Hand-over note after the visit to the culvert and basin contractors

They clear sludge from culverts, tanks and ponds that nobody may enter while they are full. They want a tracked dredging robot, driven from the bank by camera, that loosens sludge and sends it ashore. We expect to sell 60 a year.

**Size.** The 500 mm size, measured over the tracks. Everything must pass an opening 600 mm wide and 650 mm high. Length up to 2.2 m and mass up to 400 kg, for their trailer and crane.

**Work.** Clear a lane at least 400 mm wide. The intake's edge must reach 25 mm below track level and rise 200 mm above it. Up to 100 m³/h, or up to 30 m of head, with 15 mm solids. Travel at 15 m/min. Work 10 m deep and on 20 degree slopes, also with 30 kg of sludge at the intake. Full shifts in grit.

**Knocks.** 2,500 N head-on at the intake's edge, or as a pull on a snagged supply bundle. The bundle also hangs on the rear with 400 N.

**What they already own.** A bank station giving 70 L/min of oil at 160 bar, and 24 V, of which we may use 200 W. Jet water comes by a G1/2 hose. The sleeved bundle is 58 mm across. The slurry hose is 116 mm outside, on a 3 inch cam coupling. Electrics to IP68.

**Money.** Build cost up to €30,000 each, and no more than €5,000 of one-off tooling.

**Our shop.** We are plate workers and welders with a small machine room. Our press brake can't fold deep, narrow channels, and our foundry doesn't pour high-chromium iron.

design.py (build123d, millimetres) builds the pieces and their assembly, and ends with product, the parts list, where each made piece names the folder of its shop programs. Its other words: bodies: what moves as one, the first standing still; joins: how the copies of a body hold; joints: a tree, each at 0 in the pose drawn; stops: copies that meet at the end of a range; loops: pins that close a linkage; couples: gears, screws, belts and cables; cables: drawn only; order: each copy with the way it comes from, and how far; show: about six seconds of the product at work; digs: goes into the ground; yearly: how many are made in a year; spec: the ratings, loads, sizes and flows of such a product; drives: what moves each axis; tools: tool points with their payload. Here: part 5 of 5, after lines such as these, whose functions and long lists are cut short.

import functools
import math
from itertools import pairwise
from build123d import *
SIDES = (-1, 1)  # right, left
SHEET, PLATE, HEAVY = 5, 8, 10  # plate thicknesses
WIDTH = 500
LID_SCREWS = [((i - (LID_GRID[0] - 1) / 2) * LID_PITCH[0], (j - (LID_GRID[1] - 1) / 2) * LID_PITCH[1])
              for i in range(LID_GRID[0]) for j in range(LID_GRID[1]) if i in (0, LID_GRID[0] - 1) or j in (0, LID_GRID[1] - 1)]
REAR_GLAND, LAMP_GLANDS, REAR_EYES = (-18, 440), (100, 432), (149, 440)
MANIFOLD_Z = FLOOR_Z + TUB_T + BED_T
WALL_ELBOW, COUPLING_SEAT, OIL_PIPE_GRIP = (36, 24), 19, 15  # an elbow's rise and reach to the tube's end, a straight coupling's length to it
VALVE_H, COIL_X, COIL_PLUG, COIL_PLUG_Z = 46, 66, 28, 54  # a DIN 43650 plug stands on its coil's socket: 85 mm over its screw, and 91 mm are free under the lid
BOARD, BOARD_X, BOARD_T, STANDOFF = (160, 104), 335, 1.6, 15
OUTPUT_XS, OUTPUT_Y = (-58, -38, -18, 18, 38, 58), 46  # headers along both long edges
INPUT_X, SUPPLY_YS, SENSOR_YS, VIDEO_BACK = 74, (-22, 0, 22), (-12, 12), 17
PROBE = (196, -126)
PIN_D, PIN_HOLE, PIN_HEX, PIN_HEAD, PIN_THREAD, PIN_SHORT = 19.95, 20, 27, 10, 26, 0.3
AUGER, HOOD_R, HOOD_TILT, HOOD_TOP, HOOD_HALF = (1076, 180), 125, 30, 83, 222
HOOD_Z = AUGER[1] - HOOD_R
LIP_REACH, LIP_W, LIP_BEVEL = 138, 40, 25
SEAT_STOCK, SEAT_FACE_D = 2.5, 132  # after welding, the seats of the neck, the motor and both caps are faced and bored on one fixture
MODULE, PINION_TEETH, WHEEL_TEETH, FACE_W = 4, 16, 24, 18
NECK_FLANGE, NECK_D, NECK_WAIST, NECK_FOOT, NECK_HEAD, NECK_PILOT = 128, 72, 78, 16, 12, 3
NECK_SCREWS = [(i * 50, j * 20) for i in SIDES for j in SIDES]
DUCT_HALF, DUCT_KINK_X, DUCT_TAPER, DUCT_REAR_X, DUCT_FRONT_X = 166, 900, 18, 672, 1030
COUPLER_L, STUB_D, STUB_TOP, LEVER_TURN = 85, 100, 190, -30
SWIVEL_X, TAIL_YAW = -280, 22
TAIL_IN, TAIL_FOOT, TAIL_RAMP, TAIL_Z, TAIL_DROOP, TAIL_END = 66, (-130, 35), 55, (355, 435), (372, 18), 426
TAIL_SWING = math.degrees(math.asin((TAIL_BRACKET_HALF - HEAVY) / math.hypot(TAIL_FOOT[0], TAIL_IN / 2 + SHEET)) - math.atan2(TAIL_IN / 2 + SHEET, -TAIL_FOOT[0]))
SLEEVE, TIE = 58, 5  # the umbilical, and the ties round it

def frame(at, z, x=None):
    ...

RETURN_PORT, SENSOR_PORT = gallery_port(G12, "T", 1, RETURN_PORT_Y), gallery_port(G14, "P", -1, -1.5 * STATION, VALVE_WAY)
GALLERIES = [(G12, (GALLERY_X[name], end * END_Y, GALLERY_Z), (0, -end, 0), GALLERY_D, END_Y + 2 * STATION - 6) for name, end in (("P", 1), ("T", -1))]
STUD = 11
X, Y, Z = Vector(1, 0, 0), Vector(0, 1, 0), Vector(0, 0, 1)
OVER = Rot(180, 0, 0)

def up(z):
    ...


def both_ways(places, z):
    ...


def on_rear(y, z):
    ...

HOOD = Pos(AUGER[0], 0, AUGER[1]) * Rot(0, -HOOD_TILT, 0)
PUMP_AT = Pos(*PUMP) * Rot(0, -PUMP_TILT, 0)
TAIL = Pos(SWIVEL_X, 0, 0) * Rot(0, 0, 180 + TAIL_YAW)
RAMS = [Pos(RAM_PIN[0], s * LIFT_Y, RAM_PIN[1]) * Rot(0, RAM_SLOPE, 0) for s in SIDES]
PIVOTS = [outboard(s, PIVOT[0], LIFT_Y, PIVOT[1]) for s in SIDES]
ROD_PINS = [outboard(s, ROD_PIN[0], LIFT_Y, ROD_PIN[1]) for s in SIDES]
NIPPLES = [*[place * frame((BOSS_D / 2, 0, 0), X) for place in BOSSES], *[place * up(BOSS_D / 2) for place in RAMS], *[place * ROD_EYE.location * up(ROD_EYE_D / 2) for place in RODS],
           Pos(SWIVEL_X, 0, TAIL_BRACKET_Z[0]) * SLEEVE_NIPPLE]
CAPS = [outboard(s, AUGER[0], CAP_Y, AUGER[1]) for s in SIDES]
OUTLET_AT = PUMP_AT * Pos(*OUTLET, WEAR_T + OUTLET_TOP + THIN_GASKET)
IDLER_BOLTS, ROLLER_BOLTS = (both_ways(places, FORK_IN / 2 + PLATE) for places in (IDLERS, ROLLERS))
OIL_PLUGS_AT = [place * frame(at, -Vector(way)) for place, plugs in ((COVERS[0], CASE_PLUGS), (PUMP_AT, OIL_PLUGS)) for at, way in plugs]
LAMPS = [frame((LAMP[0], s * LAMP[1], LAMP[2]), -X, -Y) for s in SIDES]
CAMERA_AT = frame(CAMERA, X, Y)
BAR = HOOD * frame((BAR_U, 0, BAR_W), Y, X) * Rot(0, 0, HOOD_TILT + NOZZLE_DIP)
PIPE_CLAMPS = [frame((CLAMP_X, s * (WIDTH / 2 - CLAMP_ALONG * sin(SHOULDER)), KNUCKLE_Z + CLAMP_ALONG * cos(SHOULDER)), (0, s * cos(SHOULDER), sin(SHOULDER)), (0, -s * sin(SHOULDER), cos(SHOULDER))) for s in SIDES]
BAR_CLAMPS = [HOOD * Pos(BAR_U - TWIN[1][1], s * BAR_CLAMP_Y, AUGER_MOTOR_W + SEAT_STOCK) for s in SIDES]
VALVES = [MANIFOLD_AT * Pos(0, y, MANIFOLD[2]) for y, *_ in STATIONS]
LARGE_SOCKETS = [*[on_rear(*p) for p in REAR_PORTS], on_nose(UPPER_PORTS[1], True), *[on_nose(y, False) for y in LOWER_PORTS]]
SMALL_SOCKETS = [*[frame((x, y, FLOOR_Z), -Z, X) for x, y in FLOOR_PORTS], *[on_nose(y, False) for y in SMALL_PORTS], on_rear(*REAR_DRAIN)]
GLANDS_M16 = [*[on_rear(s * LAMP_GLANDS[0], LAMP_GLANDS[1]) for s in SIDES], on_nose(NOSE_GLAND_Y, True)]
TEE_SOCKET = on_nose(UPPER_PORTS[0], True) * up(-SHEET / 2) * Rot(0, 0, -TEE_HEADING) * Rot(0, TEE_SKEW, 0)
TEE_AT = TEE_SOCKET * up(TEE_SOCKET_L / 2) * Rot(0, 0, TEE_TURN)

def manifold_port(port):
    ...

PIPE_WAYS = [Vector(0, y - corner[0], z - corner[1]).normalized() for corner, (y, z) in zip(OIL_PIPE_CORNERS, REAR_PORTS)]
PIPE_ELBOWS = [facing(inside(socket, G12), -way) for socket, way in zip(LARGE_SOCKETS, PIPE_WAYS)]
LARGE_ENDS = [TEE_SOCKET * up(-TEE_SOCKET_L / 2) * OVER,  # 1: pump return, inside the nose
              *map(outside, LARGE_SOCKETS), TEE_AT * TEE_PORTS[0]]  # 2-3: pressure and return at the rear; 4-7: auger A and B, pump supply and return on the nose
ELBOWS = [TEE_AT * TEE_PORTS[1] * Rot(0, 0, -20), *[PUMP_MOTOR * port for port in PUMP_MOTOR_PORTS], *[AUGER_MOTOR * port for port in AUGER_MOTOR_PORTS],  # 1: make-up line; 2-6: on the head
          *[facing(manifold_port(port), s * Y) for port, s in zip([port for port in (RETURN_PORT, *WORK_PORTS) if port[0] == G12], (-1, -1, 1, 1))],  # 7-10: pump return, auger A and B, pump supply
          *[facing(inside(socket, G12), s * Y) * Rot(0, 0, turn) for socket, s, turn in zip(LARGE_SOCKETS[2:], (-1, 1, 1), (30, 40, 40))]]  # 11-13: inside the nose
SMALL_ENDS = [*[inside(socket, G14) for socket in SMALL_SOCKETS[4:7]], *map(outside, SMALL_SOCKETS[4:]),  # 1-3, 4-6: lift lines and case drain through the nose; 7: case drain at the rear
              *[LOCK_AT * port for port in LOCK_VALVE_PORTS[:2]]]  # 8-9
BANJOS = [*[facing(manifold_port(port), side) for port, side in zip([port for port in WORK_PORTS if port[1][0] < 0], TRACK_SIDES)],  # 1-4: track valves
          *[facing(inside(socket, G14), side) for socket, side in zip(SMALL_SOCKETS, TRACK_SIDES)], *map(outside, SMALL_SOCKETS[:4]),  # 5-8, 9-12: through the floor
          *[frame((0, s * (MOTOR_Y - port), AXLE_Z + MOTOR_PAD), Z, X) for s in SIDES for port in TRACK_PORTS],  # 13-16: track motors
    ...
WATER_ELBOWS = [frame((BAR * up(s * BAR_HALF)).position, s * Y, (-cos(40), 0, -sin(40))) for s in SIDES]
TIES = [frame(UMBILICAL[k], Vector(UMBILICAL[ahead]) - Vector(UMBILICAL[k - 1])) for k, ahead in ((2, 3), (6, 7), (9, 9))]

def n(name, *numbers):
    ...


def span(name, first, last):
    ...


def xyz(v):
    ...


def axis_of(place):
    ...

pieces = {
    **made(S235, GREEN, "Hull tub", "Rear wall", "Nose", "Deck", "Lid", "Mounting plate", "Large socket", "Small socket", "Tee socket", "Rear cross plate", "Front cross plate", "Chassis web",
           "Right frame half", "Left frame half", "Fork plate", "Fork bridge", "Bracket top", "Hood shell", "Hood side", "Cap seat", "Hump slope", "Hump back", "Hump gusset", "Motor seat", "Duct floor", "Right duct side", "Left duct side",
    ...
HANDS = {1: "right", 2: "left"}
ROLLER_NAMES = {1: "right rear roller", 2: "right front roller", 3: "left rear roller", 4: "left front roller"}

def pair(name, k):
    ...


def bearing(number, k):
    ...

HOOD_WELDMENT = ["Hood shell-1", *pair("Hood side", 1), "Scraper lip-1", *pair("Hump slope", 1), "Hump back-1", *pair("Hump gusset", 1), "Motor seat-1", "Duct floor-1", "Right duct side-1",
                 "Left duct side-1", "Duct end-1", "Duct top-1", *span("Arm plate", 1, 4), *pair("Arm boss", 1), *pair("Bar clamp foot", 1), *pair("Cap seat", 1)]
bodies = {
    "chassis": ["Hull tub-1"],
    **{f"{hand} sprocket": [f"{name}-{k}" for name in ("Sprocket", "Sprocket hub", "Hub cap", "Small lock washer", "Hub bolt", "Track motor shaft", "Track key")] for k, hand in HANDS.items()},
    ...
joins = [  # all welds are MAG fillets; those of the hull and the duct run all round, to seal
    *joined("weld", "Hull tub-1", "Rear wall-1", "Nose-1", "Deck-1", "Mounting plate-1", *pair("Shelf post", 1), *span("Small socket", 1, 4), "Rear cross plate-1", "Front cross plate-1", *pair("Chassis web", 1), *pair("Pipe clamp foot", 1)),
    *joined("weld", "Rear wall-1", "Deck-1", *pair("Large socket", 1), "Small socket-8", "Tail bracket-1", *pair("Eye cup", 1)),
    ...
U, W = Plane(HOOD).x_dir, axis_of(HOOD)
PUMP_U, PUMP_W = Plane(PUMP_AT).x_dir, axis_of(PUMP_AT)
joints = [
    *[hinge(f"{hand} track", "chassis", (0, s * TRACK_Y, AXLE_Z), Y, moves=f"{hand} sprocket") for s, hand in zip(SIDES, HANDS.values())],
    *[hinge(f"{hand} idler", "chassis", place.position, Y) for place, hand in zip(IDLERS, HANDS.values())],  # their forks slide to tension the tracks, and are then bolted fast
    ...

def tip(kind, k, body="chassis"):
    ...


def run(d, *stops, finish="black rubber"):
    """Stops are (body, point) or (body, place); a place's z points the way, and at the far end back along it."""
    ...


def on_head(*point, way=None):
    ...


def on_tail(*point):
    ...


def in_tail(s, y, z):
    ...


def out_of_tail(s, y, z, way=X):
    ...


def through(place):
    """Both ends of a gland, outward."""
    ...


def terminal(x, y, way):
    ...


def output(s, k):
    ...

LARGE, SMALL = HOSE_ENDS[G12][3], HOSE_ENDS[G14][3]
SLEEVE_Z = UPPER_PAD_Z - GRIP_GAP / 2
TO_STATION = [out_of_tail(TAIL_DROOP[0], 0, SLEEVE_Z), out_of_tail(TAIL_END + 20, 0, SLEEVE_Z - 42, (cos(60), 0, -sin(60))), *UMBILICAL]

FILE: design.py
CABLE_FORK, STATION_END = (195, -25, 465), (1290, -449, 6)  # where two pairs leave the cable in the hull, and its end beyond the sleeve
CAMERA_WAY = [(328, 92, 434), (420, 123, 406), *through(GLANDS_M16[2]), (534, 102, 460), (488, 104, 484), (510, 150, 502), ("chassis", CAMERA_AT * up(-12) * OVER)]
COILS = [(-1, 2, 0, -1), (-1, 3, 0, 1), (-1, 4, 1, -1), (-1, 5, 1, 1), (-1, 1, 2, -1), (1, 5, 2, 1), (1, 4, 3, -1), (1, 2, 4, -1), (1, 3, 4, 1)]  # board's edge, terminal, station, end of the valve


def coil_lead(s, k, station, end):
    """Back from the board to the plugs, in the lanes between the valves."""
    body, start = output(s, k)
    plug = VALVES[station] * Pos(end * COIL_X, 0, COIL_PLUG_Z + COIL_PLUG / 2)
    x, y, z = plug.position
    lane, side = y - math.copysign(22, y or -s), s * (OUTPUT_Y + 26 + 6 * k)
    over = [(start.position.X - 26, side, 450 + 3 * k), (245, (side + 2 * (y if end > 0 else lane)) / 3, z - 6 * (end < 0)), *([] if end > 0 else [(195, lane, 454), (150, lane, 454)])]
    return run(5, (body, start), *over, ("chassis", plug * frame((14, 0, 0), X)), finish="grey plastic")

# Oil: 70 L/min at 160 bar from the surface station, by two DN19 hoses in the sleeve, DN12 whips and two steel pipes to and from the manifold; they cost about 25 bar.
# The hoses are of the extra flexible kind (SAE 100 R17, 210 bar), rated for bends of 70 mm radius in DN12 and 40 mm in DN6. Those on the head have slack for its whole lift.
# Those in the hull lie in loops, at least 14 % longer than the way between their ends. The slurry hose, 116 mm outside, has its room above the outlet at every lift.
# The pump's regulator holds it to 57 L/min, loaded or in air. The auger takes 12 at most, and each track 1 to 4. When they ask for more than 70 in all, the pressure sags at the sensor, and the controller trims the pump.
# The lock valve holds the head. It sinks against the throttles in the rod-side ports, at 20 mm/s on the rods, and the cap sides keep 29 bar to hold its check open. With a hose cut it sinks at 10 mm/s.
# The pump motor's case drains by its own line, DN6 on board and DN10 in the sleeve, at under 2 bar. The hose from the tee feeds the motor's check valve while it runs down.
# The water hose from the sleeve to its inlet is fitted on site, like the slurry hose. If oil leaks in the hull, the probe stops the station, and the relief valve keeps the hull under 1 bar.
# 24 V, 8 A (27 V at the station) by the umbilical's 2 x 2.5 mm2 to J1 and the 15 A fuse F1. The station's stop button opens its contactor: oil and 24 V drop, and the spools spring to centre.
# 5 V, 0.1 A from the board's converter (9 to 72 V in, fuse 0.5 A): controller, RS-485 transceiver (J2, a pair of the umbilical), pressure sensor (J4) and leak probe (J5).
# Nine valve coils, 1.25 A each, at most five at once: a 2 A fuse, a MOSFET and a flyback diode each, by a twisted pair of 1.5 mm2. Every lead ends in a coded plug that fits its own header only.
# The seven proportional coils have a shunt each, and the controller holds their current: 0.8 A through a warm coil of 25 ohm takes 20 V.
# Two lamps, 0.75 A each: one MOSFET, and a 1.25 A fuse each. Camera, 0.35 A: a 1 A fuse; its video pair goes on up the umbilical (J3). There are no brakes or encoders.
cables = [
    run(SLEEVE, out_of_tail(200, 0, SLEEVE_Z), *TO_STATION, finish="black fabric"),
    *[run(TIE, *[(place * Rot(0, 0, turn) * Pos((SLEEVE + TIE) / 2, 0)).position for turn in range(0, 361, 30)], finish="white plastic") for place in TIES],
    run(LARGE, in_tail(205, -16, SLEEVE_Z), on_tail(125, -18, 380), on_tail(73, -20, 399), (-312, 10, 473), (-252, 24, 488), (-183, 31, 444), tip("large", 2)),
    run(LARGE, in_tail(205, 14, SLEEVE_Z - 10), on_tail(77, 7, 389), (-251, -3, 401), tip("large", 3)),
    run(SMALL, in_tail(205, -7, SLEEVE_Z - 21), on_tail(135, 0, 375), (-258, 2, 364), tip("small", 7)),
    run(12, terminal(-INPUT_X, 0, (-6, -1, 1)), ("chassis", frame(CABLE_FORK, -X)), (70, -25, 465), (10, -24, 454), *through(on_rear(*REAR_GLAND)), (-170, -18, 440), (-250, -18, 420), out_of_tail(90, 12, 406), out_of_tail(205, 12, SLEEVE_Z + 14), *TO_STATION, STATION_END),  # power and data
    *[run(5, ("chassis", frame(CABLE_FORK, X)), terminal(-INPUT_X, y, -X), finish="grey plastic") for y in SUPPLY_YS if y],  # its video and RS-485 pairs
    run(4, terminal(OUTPUT_XS[1], OUTPUT_Y - VIDEO_BACK, Y), (OUTPUT_XS[1] + BOARD_X + 4, 58, 456), *CAMERA_WAY, finish="grey plastic"),  # the video pair of the camera's cable
    run(LARGE, tip("elbow", 7), (288, -179, 362), tip("large", 1)),  # manifold to nose: pump return
    run(LARGE, tip("elbow", 8), (309, -162, 419), tip("elbow", 11)),  # auger
    run(LARGE, tip("elbow", 9), (305, 148, 316), tip("elbow", 12)),
    run(LARGE, tip("elbow", 10), (302, 200, 331), tip("elbow", 13)),  # pump supply
    run(SMALL, tip("banjo", 27), (229, -154, 375), (338, -109, 381), tip("small", 1)),  # lift
    run(SMALL, tip("banjo", 28), (243, -168, 325), (353, -153, 362), tip("small", 2)),
    run(SMALL, tip("small", 3), (270, 163, 413), (112, 177, 421), (2, 144, 409), tip("banjo", 21)),  # case drain
    *[run(SMALL, tip("banjo", first + 1 + s), *[(x, s * y, z) for x, y, z in way], tip("banjo", first + 5 + s)) for s in SIDES for first, *way in (  # track motors: to the floor, and on under it
        (1, (48, 204, 356), (-8, 189, 329)), (2, (39, 211, 326), (-16, 174, 304)), (9, (98, 66, 262), (114, 98, 210)), (10, (94, 36, 248), (98, 61, 205)))],
    run(LARGE, tip("large", 7), on_head(744, -30, 489, way=(74, 29, 2)), on_head(790, 66, 486, way=(-25, 78, -5)), tip("elbow", 2, "head")),  # pump motor's return
    run(LARGE, tip("elbow", 1), on_head(753, -11, 565, way=(74, 54, -14)), on_head(781, 70, 537, way=(-20, 57, -23)), tip("elbow", 3, "head")),  # its make-up line lies uppermost, out of the slurry hose's way
    run(LARGE + 3, tip("large", 4), on_head(790, 17, 522, way=(61, 43, -29)), tip("elbow", 5, "head")),  # auger motor
    run(LARGE, tip("large", 5), (657, 68, 235), on_head(776, 140, 218), on_head(845, 159, 292), tip("elbow", 6, "head")),
    run(LARGE, tip("large", 6), (676, 82, 254), on_head(788, 109, 266), on_head(839, 119, 345), on_head(805, 122, 424), tip("elbow", 4, "head")),  # pump motor's supply
    run(SMALL, tip("small", 6), (650, 119, 296), on_head(734, 126, 334), on_head(771, 101, 396), tip("banjo", 22, "head")),  # its case drain
    run(SMALL, tip("small", 4), (642, -122, 279), on_head(724, -136, 343), tip("small", 8, "head")),  # to the lock valve
    run(SMALL, tip("small", 5), (645, -150, 281), on_head(723, -146, 359), tip("small", 9, "head")),
    run(SMALL, tip("banjo", 24, "head"), on_head(662, -85, 462, way=(-23, -59, -7)), tip("banjo", 17, "right barrel")),  # on to the cylinders
    run(SMALL, tip("banjo", 23, "head"), on_head(716, -86, 439), on_head(733, -146, 430), tip("banjo", 18, "right barrel")),
    *[run(SMALL, tip("banjo", first, "head"), on_head(*near), *[("left barrel", point) for point in far], tip("banjo", banjo, "left barrel")) for first, banjo, near, *far in (
        (26, 19, (863, 101, 414), (858, 159, 417)), (25, 20, (827, 57, 286), (885, 53, 317), (894, 86, 379)))],
    *[run(LARGE + 1, tip("water end", k), (674, s * 238, 432), (744, s * 251, 357), (843, s * 256, 312), on_head(918, s * 241, 323), tip("water elbow", k, "head")) for k, s in zip(HANDS, SIDES)],
    *[run(7, output(s, 0), (230, s * 122, 444), (80, s * 130, 448), *through(GLANDS_M16[k]), (-113, s * 108, 433), ("chassis", LAMPS[k] * up(-12) * OVER)) for k, s in enumerate(SIDES)],
    run(7, output(1, 1), *CAMERA_WAY),
    *[coil_lead(*coil) for coil in COILS],
    run(5, terminal(INPUT_X, SENSOR_YS[0], X), (433, -47, 438), (373, -89, 431), (200, -132, 420), (82, -144, 400), (15, -105, 358), ("chassis", manifold_port(SENSOR_PORT) * up(54))),
    run(4, terminal(INPUT_X, SENSOR_YS[1], X), (428, -13, 416), (362, -39, 376), (241, -99, 354), ("chassis", Pos(*PROBE, MANIFOLD_Z + 24))),
]


# ---------------------------------------------------------------- order of assembly

def put(copies, way=None, travel=60, then=()):
    step = {"put": [copies] if isinstance(copies, str) else list(copies)}
    if then:
        return {**step, "path": [xyz(Vector(way) * travel), *map(xyz, then)]}
    return {**step, "from": xyz(way), "travel": travel} if way is not None else step


def each(name, places, travel=40, first=1):
    return [put(f"{name}-{first + k}", axis_of(place), travel) for k, place in enumerate(places)]


def fitted(name, places, numbers, *then):
    return [put(f"{name}-{k}", axis_of(places[k - 1]), STUD + 2, then) for k in numbers]


def group(name, steps, way, travel=200, then=()):
    return [{"group": name, "steps": steps}, put(f"@{name}", way, travel, then)]


def cassette(use, k):
    return [f"{use} seal-{k}", f"{use} seal sleeve-{k}"]


def wheel_steps(name, number, clip, k, s):
    out = s * Y
    return [put(f"{name}-{k}"), put(bearing(number, 2 * k), -out, 40), put(f"Circlip {clip}-{2 * k}", -out, 20), put(f"{name} axle-{k}", out, 90),
            put(bearing(number, 2 * k - 1), out, 40), put(f"Circlip {clip}-{2 * k - 1}", out, 30), put(cassette(name, 2 * k - 1), out, 30), put(cassette(name, 2 * k), -out, 30)]


def locked(name, numbers, skip, way):
    return [put(n("Large lock washer", *[skip + k for k in numbers]), way, 20), put(n(name, *numbers), way, 40)]


def track_steps(k, s):
    out = s * Y
    return [
        *group(f"track motor {k}", [put([f"Track motor-{k}", f"Track motor shaft-{k}"]), put(f"Track key-{k}", Z, 20)], -out, 7, [-X * 250]),
        put(f"Track motor nut-{2 * k - 1}", -Z, 30), put(f"Track motor nut-{2 * k}", Z, 30), put(pair("Track motor screw", k), out, 50),
        *group(f"sprocket {k}", [put(f"Sprocket hub-{k}"), put(f"Sprocket-{k}", -out, 50)], out, 100), put(f"Hub cap-{k}", out), put(f"Small lock washer-{k}", out), put(f"Hub bolt-{k}", out),
        put(f"Tension bolt-{k}", -X, 65, [-Z * 150]), put(f"Tension nut-{k}", X, 70),
        *[step for r in (2 * k - 1, 2 * k) for step in group(f"roller {r}", wheel_steps("Roller", 6004, 42, r, s), -Z, 130)],
        *group(f"idler fork {k}", [put(f"Fork bridge-{k}"), put(f"Fork plate-{2 * k - 1}", out), put(f"Fork plate-{2 * k}", -out), *group(f"idler {k}", wheel_steps("Idler", 6205, 52, k, s), X),
                                   *locked("Idler bolt", [2 * k - 1], 0, out), *locked("Idler bolt", [2 * k], 0, -out)], X, 300),
        put(span("Frame shim", 4 * k - 3, 4 * k), -Z), *locked("Roller bolt", [4 * k - 3, 4 * k - 1], len(IDLER_BOLTS), out), *locked("Roller bolt", [4 * k - 2, 4 * k], len(IDLER_BOLTS), -out)]


def spindle_steps(k, housing, shaft, number, way):
    """The locating bearing is pressed into its neck by the outer ring. Its inner ring is backed from below while the shaft is pressed through."""
    return [put(housing), put(f"Neck O-ring-{k}", -way, 20), put(bearing(number, 1), way, 140), put(f"Circlip 62-{k}", way, 120),
            *group(shaft[:-2], [put(shaft), put(bearing(6008, k), way, 30)], way, 220)]


def cover_steps(k, s):
    """The bearing is pressed into its cover on the bench, by the outer ring."""
    return [*group(f"cover {k}", [put(f"Case cover-{k}"), put(bearing(6205, 4 + k), -s * Y, 40), put(f"Cover O-ring-{k}", -s * Y, 20)], s * Y, 200), put(span("Cover screw", 6 * k - 5, 6 * k), s * Y, 30)]


def neck_screw_steps(k, place):
    """Each goes in sideways between the neck's flanges."""
    return [put(f"Neck screw-{4 * k - 3 + i}", axis_of(place), 32, [Plane(place).x_dir * u]) for i, (u, _) in enumerate(NECK_SCREWS)]


def clamp_steps(use, places, bolts, tube):
    """The lower jaws, the tube's own steps, and what closes the clamps."""
    clamps = list(zip(HANDS, map(axis_of, places)))
    return [*[put(f"{use} clamp jaw-{2 * k - 1}", way, 30) for k, way in clamps], *tube,
            *[put(copies, way, 50) for k, way in clamps for copies in (f"{use} clamp jaw-{2 * k}", f"{use} clamp cover-{k}", span(f"{use} clamp bolt", bolts * (k - 1) + 1, bolts * k))]]


def pin_steps(name, k, nut, s, *away):
    return [put(f"{name}-{k}", s * Y, 110), put(f"Pin washer-{nut}", -s * Y, PIN_THREAD, away), put(f"Pin nut-{nut}", -s * Y, PIN_THREAD - 3, away)]


def cylinder_steps(k, s):
    return [put([f"Cylinder barrel-{k}", f"Cylinder rod-{k}"]), put([f"Bush-{2 * k + 3}", f"Rod bush-{k}"], s * Y, 30), put(f"Bush-{2 * k + 4}", -s * Y, 30),
            put([*n("Grease nipple", 2 + k, 4 + k), f"Port throttle-{k}"], axis_of(RAMS[k - 1]), 30)]


KS = list(zip(HANDS, SIDES))
hull_steps = [
    put("Hull tub-1"), put("Mounting plate-1", X, 550), put(pair("Shelf post", 1), Z, 200), put(span("Small socket", 1, 4), -Z, 40),
    *group("rear wall", [put("Rear wall-1"), put([*pair("Large socket", 1), "Small socket-8"], -X, 40), put(pair("Eye cup", 1), X, 40)], -X, 80),
    *group("nose", [put("Nose-1"), *each("Large socket", LARGE_SOCKETS[2:], first=3), *each("Tee socket", [TEE_SOCKET]), *each("Small socket", SMALL_SOCKETS[4:7], first=5)], X, 100), put("Deck-1", Z),
    put("Rear cross plate-1", -Z), put(pair("Chassis web", 1), -Z), put(pair("Right frame half", 1), -Z), put(pair("Left frame half", 1), -Z), put("Front cross plate-1", X), put(pair("Motor plate", 1), -X),
    *[step for k, s in KS for step in group(f"lift bracket {k}", [put(f"Bracket top-{k}"), put(f"Lift bracket-{2 * k - 1}", s * Y), put(f"Lift bracket-{2 * k}", -s * Y)], X, 80)],
    *group("tail bracket", [put("Tail bracket-1"), put("Tail sleeve-1", -Z)], -X, 60), *each("Pipe clamp foot", PIPE_CLAMPS)]
valve_steps = [
    *[step for k, s in KS for step in fitted("Banjo", BANJOS, (2 * k + 3, 2 * k + 4), Z * 20, X * 40, Z * 200)], put(span("Banjo", 9, 12), -Z, 120), *fitted("Banjo", BANJOS, (21,), X * 60, Z * 150),
    *fitted("Pipe elbow", PIPE_ELBOWS, (2, 1), X * 60, Z * 150), *[put(pipe, -way, OIL_PIPE_GRIP + 1, [X.cross(way) * 16 * s, X * 35, Z * 200]) for pipe, way, s in zip(("Pressure pipe-1", "Tank pipe-1"), PIPE_WAYS, SIDES)],
    *fitted("Small hose end", SMALL_ENDS, (1, 2, 3), -X * 60, Y * 15, Z * 200), *fitted("Large hose end", LARGE_ENDS, (1,), -X * 60, Y * 45, Z * 200),
    *fitted("Hose elbow", ELBOWS, (11,), -X * 30, Y * 65, -X * 30, Z * 200), *fitted("Hose elbow", ELBOWS, (13,), -X * 60, Z * 200), *fitted("Hose elbow", ELBOWS, (12,), -X * 30, -Y * 25, -X * 30, Z * 200),
    *group("manifold", [put("Manifold-1"), *fitted("Banjo", BANJOS, (27, 28)), *fitted("Hose elbow", ELBOWS, range(7, 11)), put(pair("Pipe coupling", 1), -X),
                        put("Pressure sensor-1", -X), *each("Port plug", map(manifold_port, GALLERIES))], X, OIL_PIPE_GRIP + 1, [Z * 200]),
    put(span("Small lock washer", 5, 8), Z, 100), put(span("Manifold screw", 1, 4), Z, 200), put("Leak probe-1", Z, 200), *[step for k, s in KS for step in fitted("Banjo", BANJOS, (2 * k, 2 * k - 1), -s * Y * 20, Z * 150)],
    put([*pair("Track valve", 1), "Lift valve-1", "Auger valve-1", "Pump valve-1"], Z, 120), put(span("Valve screw", 1, 20), Z, 120),
    *group("board", [put("Board shelf-1"), put(span("Standoff", 1, 6), Z), put("Valve board-1", Z), put(span("Board screw", 1, 6), Z)], Z, 100), put(pair("Shelf screw", 1), Z, 100)]
hood_steps = [
    put("Hood shell-1"), put("Scraper lip-1", X), put("Hood side-1", -Y), put("Hood side-2", Y), *each("Cap seat", CAPS), put("Duct floor-1", -X), put("Right duct side-1", -X), put("Left duct side-1", -X), put("Duct end-1", -X), put("Duct top-1", -PUMP_U, 100),
    put("Hump back-1", W), put(pair("Hump slope", 1), W), put(pair("Hump gusset", 1), U), put("Motor seat-1", W), put(pair("Bar clamp foot", 1), W),
    *[step for k, s in KS for step in group(f"arm {k}", [put(f"Arm boss-{k}"), put(f"Arm plate-{2 * k}", -s * Y), put(f"Arm plate-{2 * k - 1}", s * Y)], W - U, 80)],
    *each("Bush", both_ways(PIVOTS, 0), 30), *each("Grease nipple", NIPPLES[:2], 30), put("Duct hatch-1", -Z), put(span("Hatch screw", 1, 6), -Z, 20)]
# The gear case takes 0.5 L of gear oil ISO VG 220, the pump's oil chamber 30 mL of white oil.
auger_steps = [
    put("Gear case-1"), *cover_steps(*KS[0]),
    *group("auger shaft", [put("Auger shaft-1"), put("Long key-3", W, 20), put("Bevel wheel-1", Y, 230)], Y, 300),  # the right bearing's inner ring stands on the press tube
    *cover_steps(*KS[1]),  # the tube presses the left one's on, and the shaft's right end stands on the anvil
    *[put(cassette("Case", k), s * Y, 170) for k, s in KS],
    *group("auger neck", [*spindle_steps(1, "Auger neck-1", "Pinion shaft-1", 6305, W), put("Short key-1", Y, 5, [-W * 50]), put("Bevel pinion-1", -W), put("End washer-1", -W),
                          put("Small lock washer-3", -W), put("End bolt-1", -W), put("Pilot O-ring-1", W, 20)], W, 80), *neck_screw_steps(1, HOOD), *each("Oil plug", OIL_PLUGS_AT[:2]), put(pair("Auger key", 1), W, 20),
    *[step for (k, s), flights in zip(KS, ("Left-hand flight", "Right-hand flight")) for step in (
        *group(f"auger half {k}", [put(f"Auger tube-{k}"), put(f"Auger hub-{k}", -s * Y), put(f"Auger collar-{k}", s * Y), put(f"{flights}-1", s * Y, 200), put(f"{flights}-2", s * Y, 120)], s * Y, 160),
        put(f"Auger bolt-{k}", U, 120), put(f"Auger nut-{k}", -U, 30))]]
pump_steps = [
    put("Volute-1"), put("Seal seat-1", -PUMP_W, 100),
    *group("pump neck", [*spindle_steps(2, "Pump neck-1", "Pump shaft-1", 6206, PUMP_W), put("Pump circlip-1", -PUMP_W, 130), put("Oil seal-1", -PUMP_W, 130)], PUMP_W, 100), *neck_screw_steps(2, PUMP_AT),
    put("Seal head-1", -PUMP_W, 90), put("Impeller key-1", PUMP_U, 12, [-PUMP_W * 70]), put("Impeller-1", -PUMP_W, 70), put("End washer-2", -PUMP_W), put("Small lock washer-4", -PUMP_W), put("End bolt-2", -PUMP_W),
    *each("Oil plug", OIL_PLUGS_AT[2:], 20, 3),
    put("Outlet gasket-1", PUMP_W, 30, [-Y * 100]), put(["Hose coupler-1", "Hose tail-1"], PUMP_W, 30, [-Y * 100]), put(span("Outlet screw", 1, 4), PUMP_W, 200), put("Pilot O-ring-2", PUMP_W, 80), put("Lantern-1", PUMP_W, 80), put("Pilot O-ring-4", PUMP_W),
    *group("pump motor", [put(["Pump motor-1", "Pump motor shaft-1"]), put("Long key-2", PUMP_U, 20)], PUMP_W, 80), put(span("Pump motor screw", 1, 4), PUMP_W, 200),
    put("Lock valve-1", PUMP_U), put(pair("Lock valve screw", 1), PUMP_U), *fitted("Small hose end", SMALL_ENDS, (8, 9))]
head_steps = [
    *hood_steps, *group("auger", auger_steps, -W, NECK_PILOT + SEAT_STOCK + 1, [U * 300]),
    *[step for k, s in KS for step in (*group(f"bearing cap {k}", [put(f"Bearing cap-{k}"), put(bearing(6005, k), -s * Y, 40), put(cassette("Cap", k), -s * Y, 30)], s * Y, 60), put(span("Cap screw", 4 * k - 3, 4 * k), s * Y, 40))],
    put("Wear plate-1", PUMP_W), put("Volute gasket-1", PUMP_W), *group("pump", pump_steps, PUMP_W), put(span("Volute screw", 1, 8), PUMP_W, 420), *fitted("Banjo", BANJOS, range(22, 27)), *fitted("Hose elbow", ELBOWS, (4, 2, 3)),
    put("Pilot O-ring-3", W), *group("auger motor", [put(["Auger motor-1", "Auger motor shaft-1"]), put("Long key-1", Y, 20), *fitted("Hose elbow", ELBOWS, (5, 6))], W, 70), put(span("Auger motor screw", 1, 4), W, 170)]
water_steps = [
    *clamp_steps("Pipe", PIPE_CLAMPS, 2, group("water pipe", [put("Water pipe-1"), put("Water inlet-1", Z)], -X, 340, [Z * 100])), put(pair("Water hose end", 1), X, 20, [Z * 100]),
    *clamp_steps("Bar", BAR_CLAMPS, 1, group("spray bar", [put("Spray bar-1"), put(pair("Nozzle", 1), Plane(BAR).x_dir), *each("Water hose elbow", WATER_ELBOWS)], W, 60))]
tail_steps = [put("Tail floor-1"), put("Tail block-1", Z), put("Tail pin-1", Z, 140), *each("Tail side", [TAIL * frame((0, 0, 0), s * Y) for s in SIDES])]
TAIL_Y = Plane(TAIL).y_dir
order = [
    *hull_steps, *valve_steps, *[step for k, s in KS for step in track_steps(k, s)], put(span("Banjo", 13, 16), Z, STUD + 2, [-X * 150]),
    {"put": pair("Track", 1), "in_place": "wound"},  # endless, and levered on with the idlers slid back
    put(["Relief valve-1", "Drain plug-1"], -X, 30, [Z * 30, -X * 100]), put("Tee-1", axis_of(TEE_AT), 30), *fitted("Hose elbow", ELBOWS, (1,)),
    *fitted("Large hose end", LARGE_ENDS, range(2, 8)), *fitted("Small hose end", SMALL_ENDS, range(4, 8)),
    *each("Lamp gland", GLANDS_M16), put("Umbilical gland-1", -X), put(pair("Eye bolt", 1), -X), put(pair("Eye bolt", 2), Z),
    *pin_steps("Lift pin", 5, 7, 1, Z * 300),  # the prop, in the place where it is kept
    *group("head", head_steps, X, 400), *[step for k, s in KS for step in pin_steps("Lift pin", k, k, s, *[-X * 70] * (s < 0), Z * 300)],
    *[step for k, s in KS for step in (*group(f"cylinder {k}", cylinder_steps(k, s), Z, 120), *pin_steps("Lift pin", 2 + k, 2 + k, s, *[-X * 70] * (s > 0), Z * 300), *pin_steps("Rod pin", k, 4 + k, s, W * 300))], *fitted("Banjo", BANJOS, range(17, 21)), *water_steps,
    put("Tail bush-1", -Z, 30), put("Tail bush-2", Z, 30), put("Grease nipple-7", -X, 30), put("Thrust washer-1", Z), *group("tail", tail_steps, Z, 150), put("Thrust washer-2", -Z), put("Tail circlip-1", -Z),
    *[step for k in HANDS for step in group(f"grip screw {k}", [put(f"Grip screw-{k}"), put(f"Grip nut-{k}", Z, 30)], -Z, 30)],
    *group("saddle", [put("Grip saddle-1"), put("Grip pad-1", Z)], Z, 100), put("Tail spacer-1", Z), put("Tail bolt-1", TAIL_Y, 110), put("Tail nut-1", -TAIL_Y, 30),
    *group("tail cap", [put("Tail cap-1"), put("Grip pad-2", -Z)], Z, 60), put(pair("Tail cap bolt", 1), -TAIL_Y, 20), put(pair("Tail cap bolt", 2), TAIL_Y, 20),
    put(pair("Lamp bracket", 1), -X), put(span("Bracket bolt", 1, 4), -X, 30), put("Camera bracket-1", Z), put(pair("Bracket bolt", 3), Z),
    *[step for k, s in KS for step in (put([f"Lamp-{k}", f"Lamp glass-{k}"], Z, 120), put(f"Lamp bolt-{k}", s * Y, 30))], put(["Camera-1", "Camera glass-1"], Z), put("Lamp bolt-3", Y, 30),
    put("Lid gasket-1", Z), put("Lid-1", Z), put(span("Sealing washer", 1, len(LID_SCREWS)), Z, 20), put(span("Lid screw", 1, len(LID_SCREWS)), Z, 40),
]

product = {
    "name": "Tracked dredging robot",
    "yearly": 60,
    "pieces": pieces,
    "bodies": bodies,
    "joins": joins,
    "joints": joints,
    "loops": [{"between": [f"{hand} rod", "head"], "at": xyz(place.position), "axis": xyz(Y)} for place, hand in zip(ROD_PINS, HANDS.values())],
    "stops": [{"joint": "tail swivel", "at": s * TAIL_SWING - TAIL_YAW, "between": [f"Tail side-{k}", "Tail bracket-1"]} for k, s in ((2, -1), (1, 1))],
    "couples": [*[{"follows": f"{hand} idler", "drive": f"{hand} track", "between": [f"Idler-{k}", f"Sprocket-{k}"], "belt": f"Track-{k}"} for k, hand in HANDS.items()],
                *[{"follows": name, "drive": f"{HANDS[(k + 1) // 2]} track", "between": [f"Roller-{k}", f"Sprocket-{(k + 1) // 2}"], "belt": f"Track-{(k + 1) // 2}"} for k, name in ROLLER_NAMES.items()],
                {"follows": "pinion", "drive": "auger", "ratio": -WHEEL_TEETH / PINION_TEETH, "between": ["Bevel pinion-1", "Bevel wheel-1"]}],
    "drives": [
        *[{"joint": f"{hand} track", "by": [f"Track motor-{k}", f"Track motor shaft-{k}"], "rated": 300, "peak": 340, "speed": 137} for k, hand in HANDS.items()],  # 15 m/min
        {"joint": "head lift", "by": ["Cylinder barrel-1", "Cylinder rod-1"], "rated": 1800, "peak": 2100, "speed": 10},  # both cylinders lift: 12.2 kN each at 160 bar, on an arm of 87 mm or more
        {"joint": "auger", "by": ["Auger motor-1", "Auger motor shaft-1"], "rated": 170, "peak": 200, "speed": 720},  # 120 rpm; jammed, the motor stalls before keys and teeth are overloaded
        {"joint": "impeller", "by": ["Pump motor-1", "Pump motor shaft-1"], "rated": 36, "peak": 46, "speed": 16200}],  # 2700 rpm: 24 m/s at the rim, for 30 m of head, or 100 m3/h at about 20 m
    "tools": [{"on": "Scraper lip-1", "at": [AUGER[0] + LIP_REACH, 0, HOOD_Z], "payload_kg": 30}],  # an estimate: sludge in the hood, and the filled slurry hose
    "digs": [*HOOD_WELDMENT[:4], "Duct floor-1"],
    "cables": cables,
    "order": order,
    "show": [{"move": {"head lift": 18, "tail swivel": -22}, "seconds": 1.5},
             {"move": {"head lift": -7, "auger": 360, "impeller": 1440}, "seconds": 1.5},
             {"move": {"right track": 240, "left track": 240, "auger": 1440, "impeller": 5760}, "seconds": 2.5, "steady": True},
             {"move": {"head lift": 0, "right track": 300, "left track": 180, "tail swivel": -40, "auger": 1800, "impeller": 7200}, "seconds": 1.5}],
    "spec": {"grams": 320000, "size": [1900, WIDTH, None], "volts": 24, "watts": 200, "ip": 68, "mates": [["Water inlet-1", "G1/2"]],
             "flows": [{"of": "water", "bar": 3, "in": xyz((DUCT_KINK_X, 0, HOOD_Z + 40)), "out": xyz((OUTLET_AT * up(STUB_TOP - 20)).position), "bore": 15}],
             "loads": [{"in": "Manifold-1", "bar": 160}, {"in": "Volute-1", "bar": 3}, {"joint": "auger", "newton_metres": 200},
                       {"on": "Scraper lip-1", "newtons": 2500, "way": xyz(-X)}, {"on": "Tail floor-1", "newtons": 400, "way": xyz(-Z), "at": xyz((TAIL * Pos(TAIL_DROOP[0] - 10, 0, TAIL_Z[0] + SHEET)).position)}]},
}
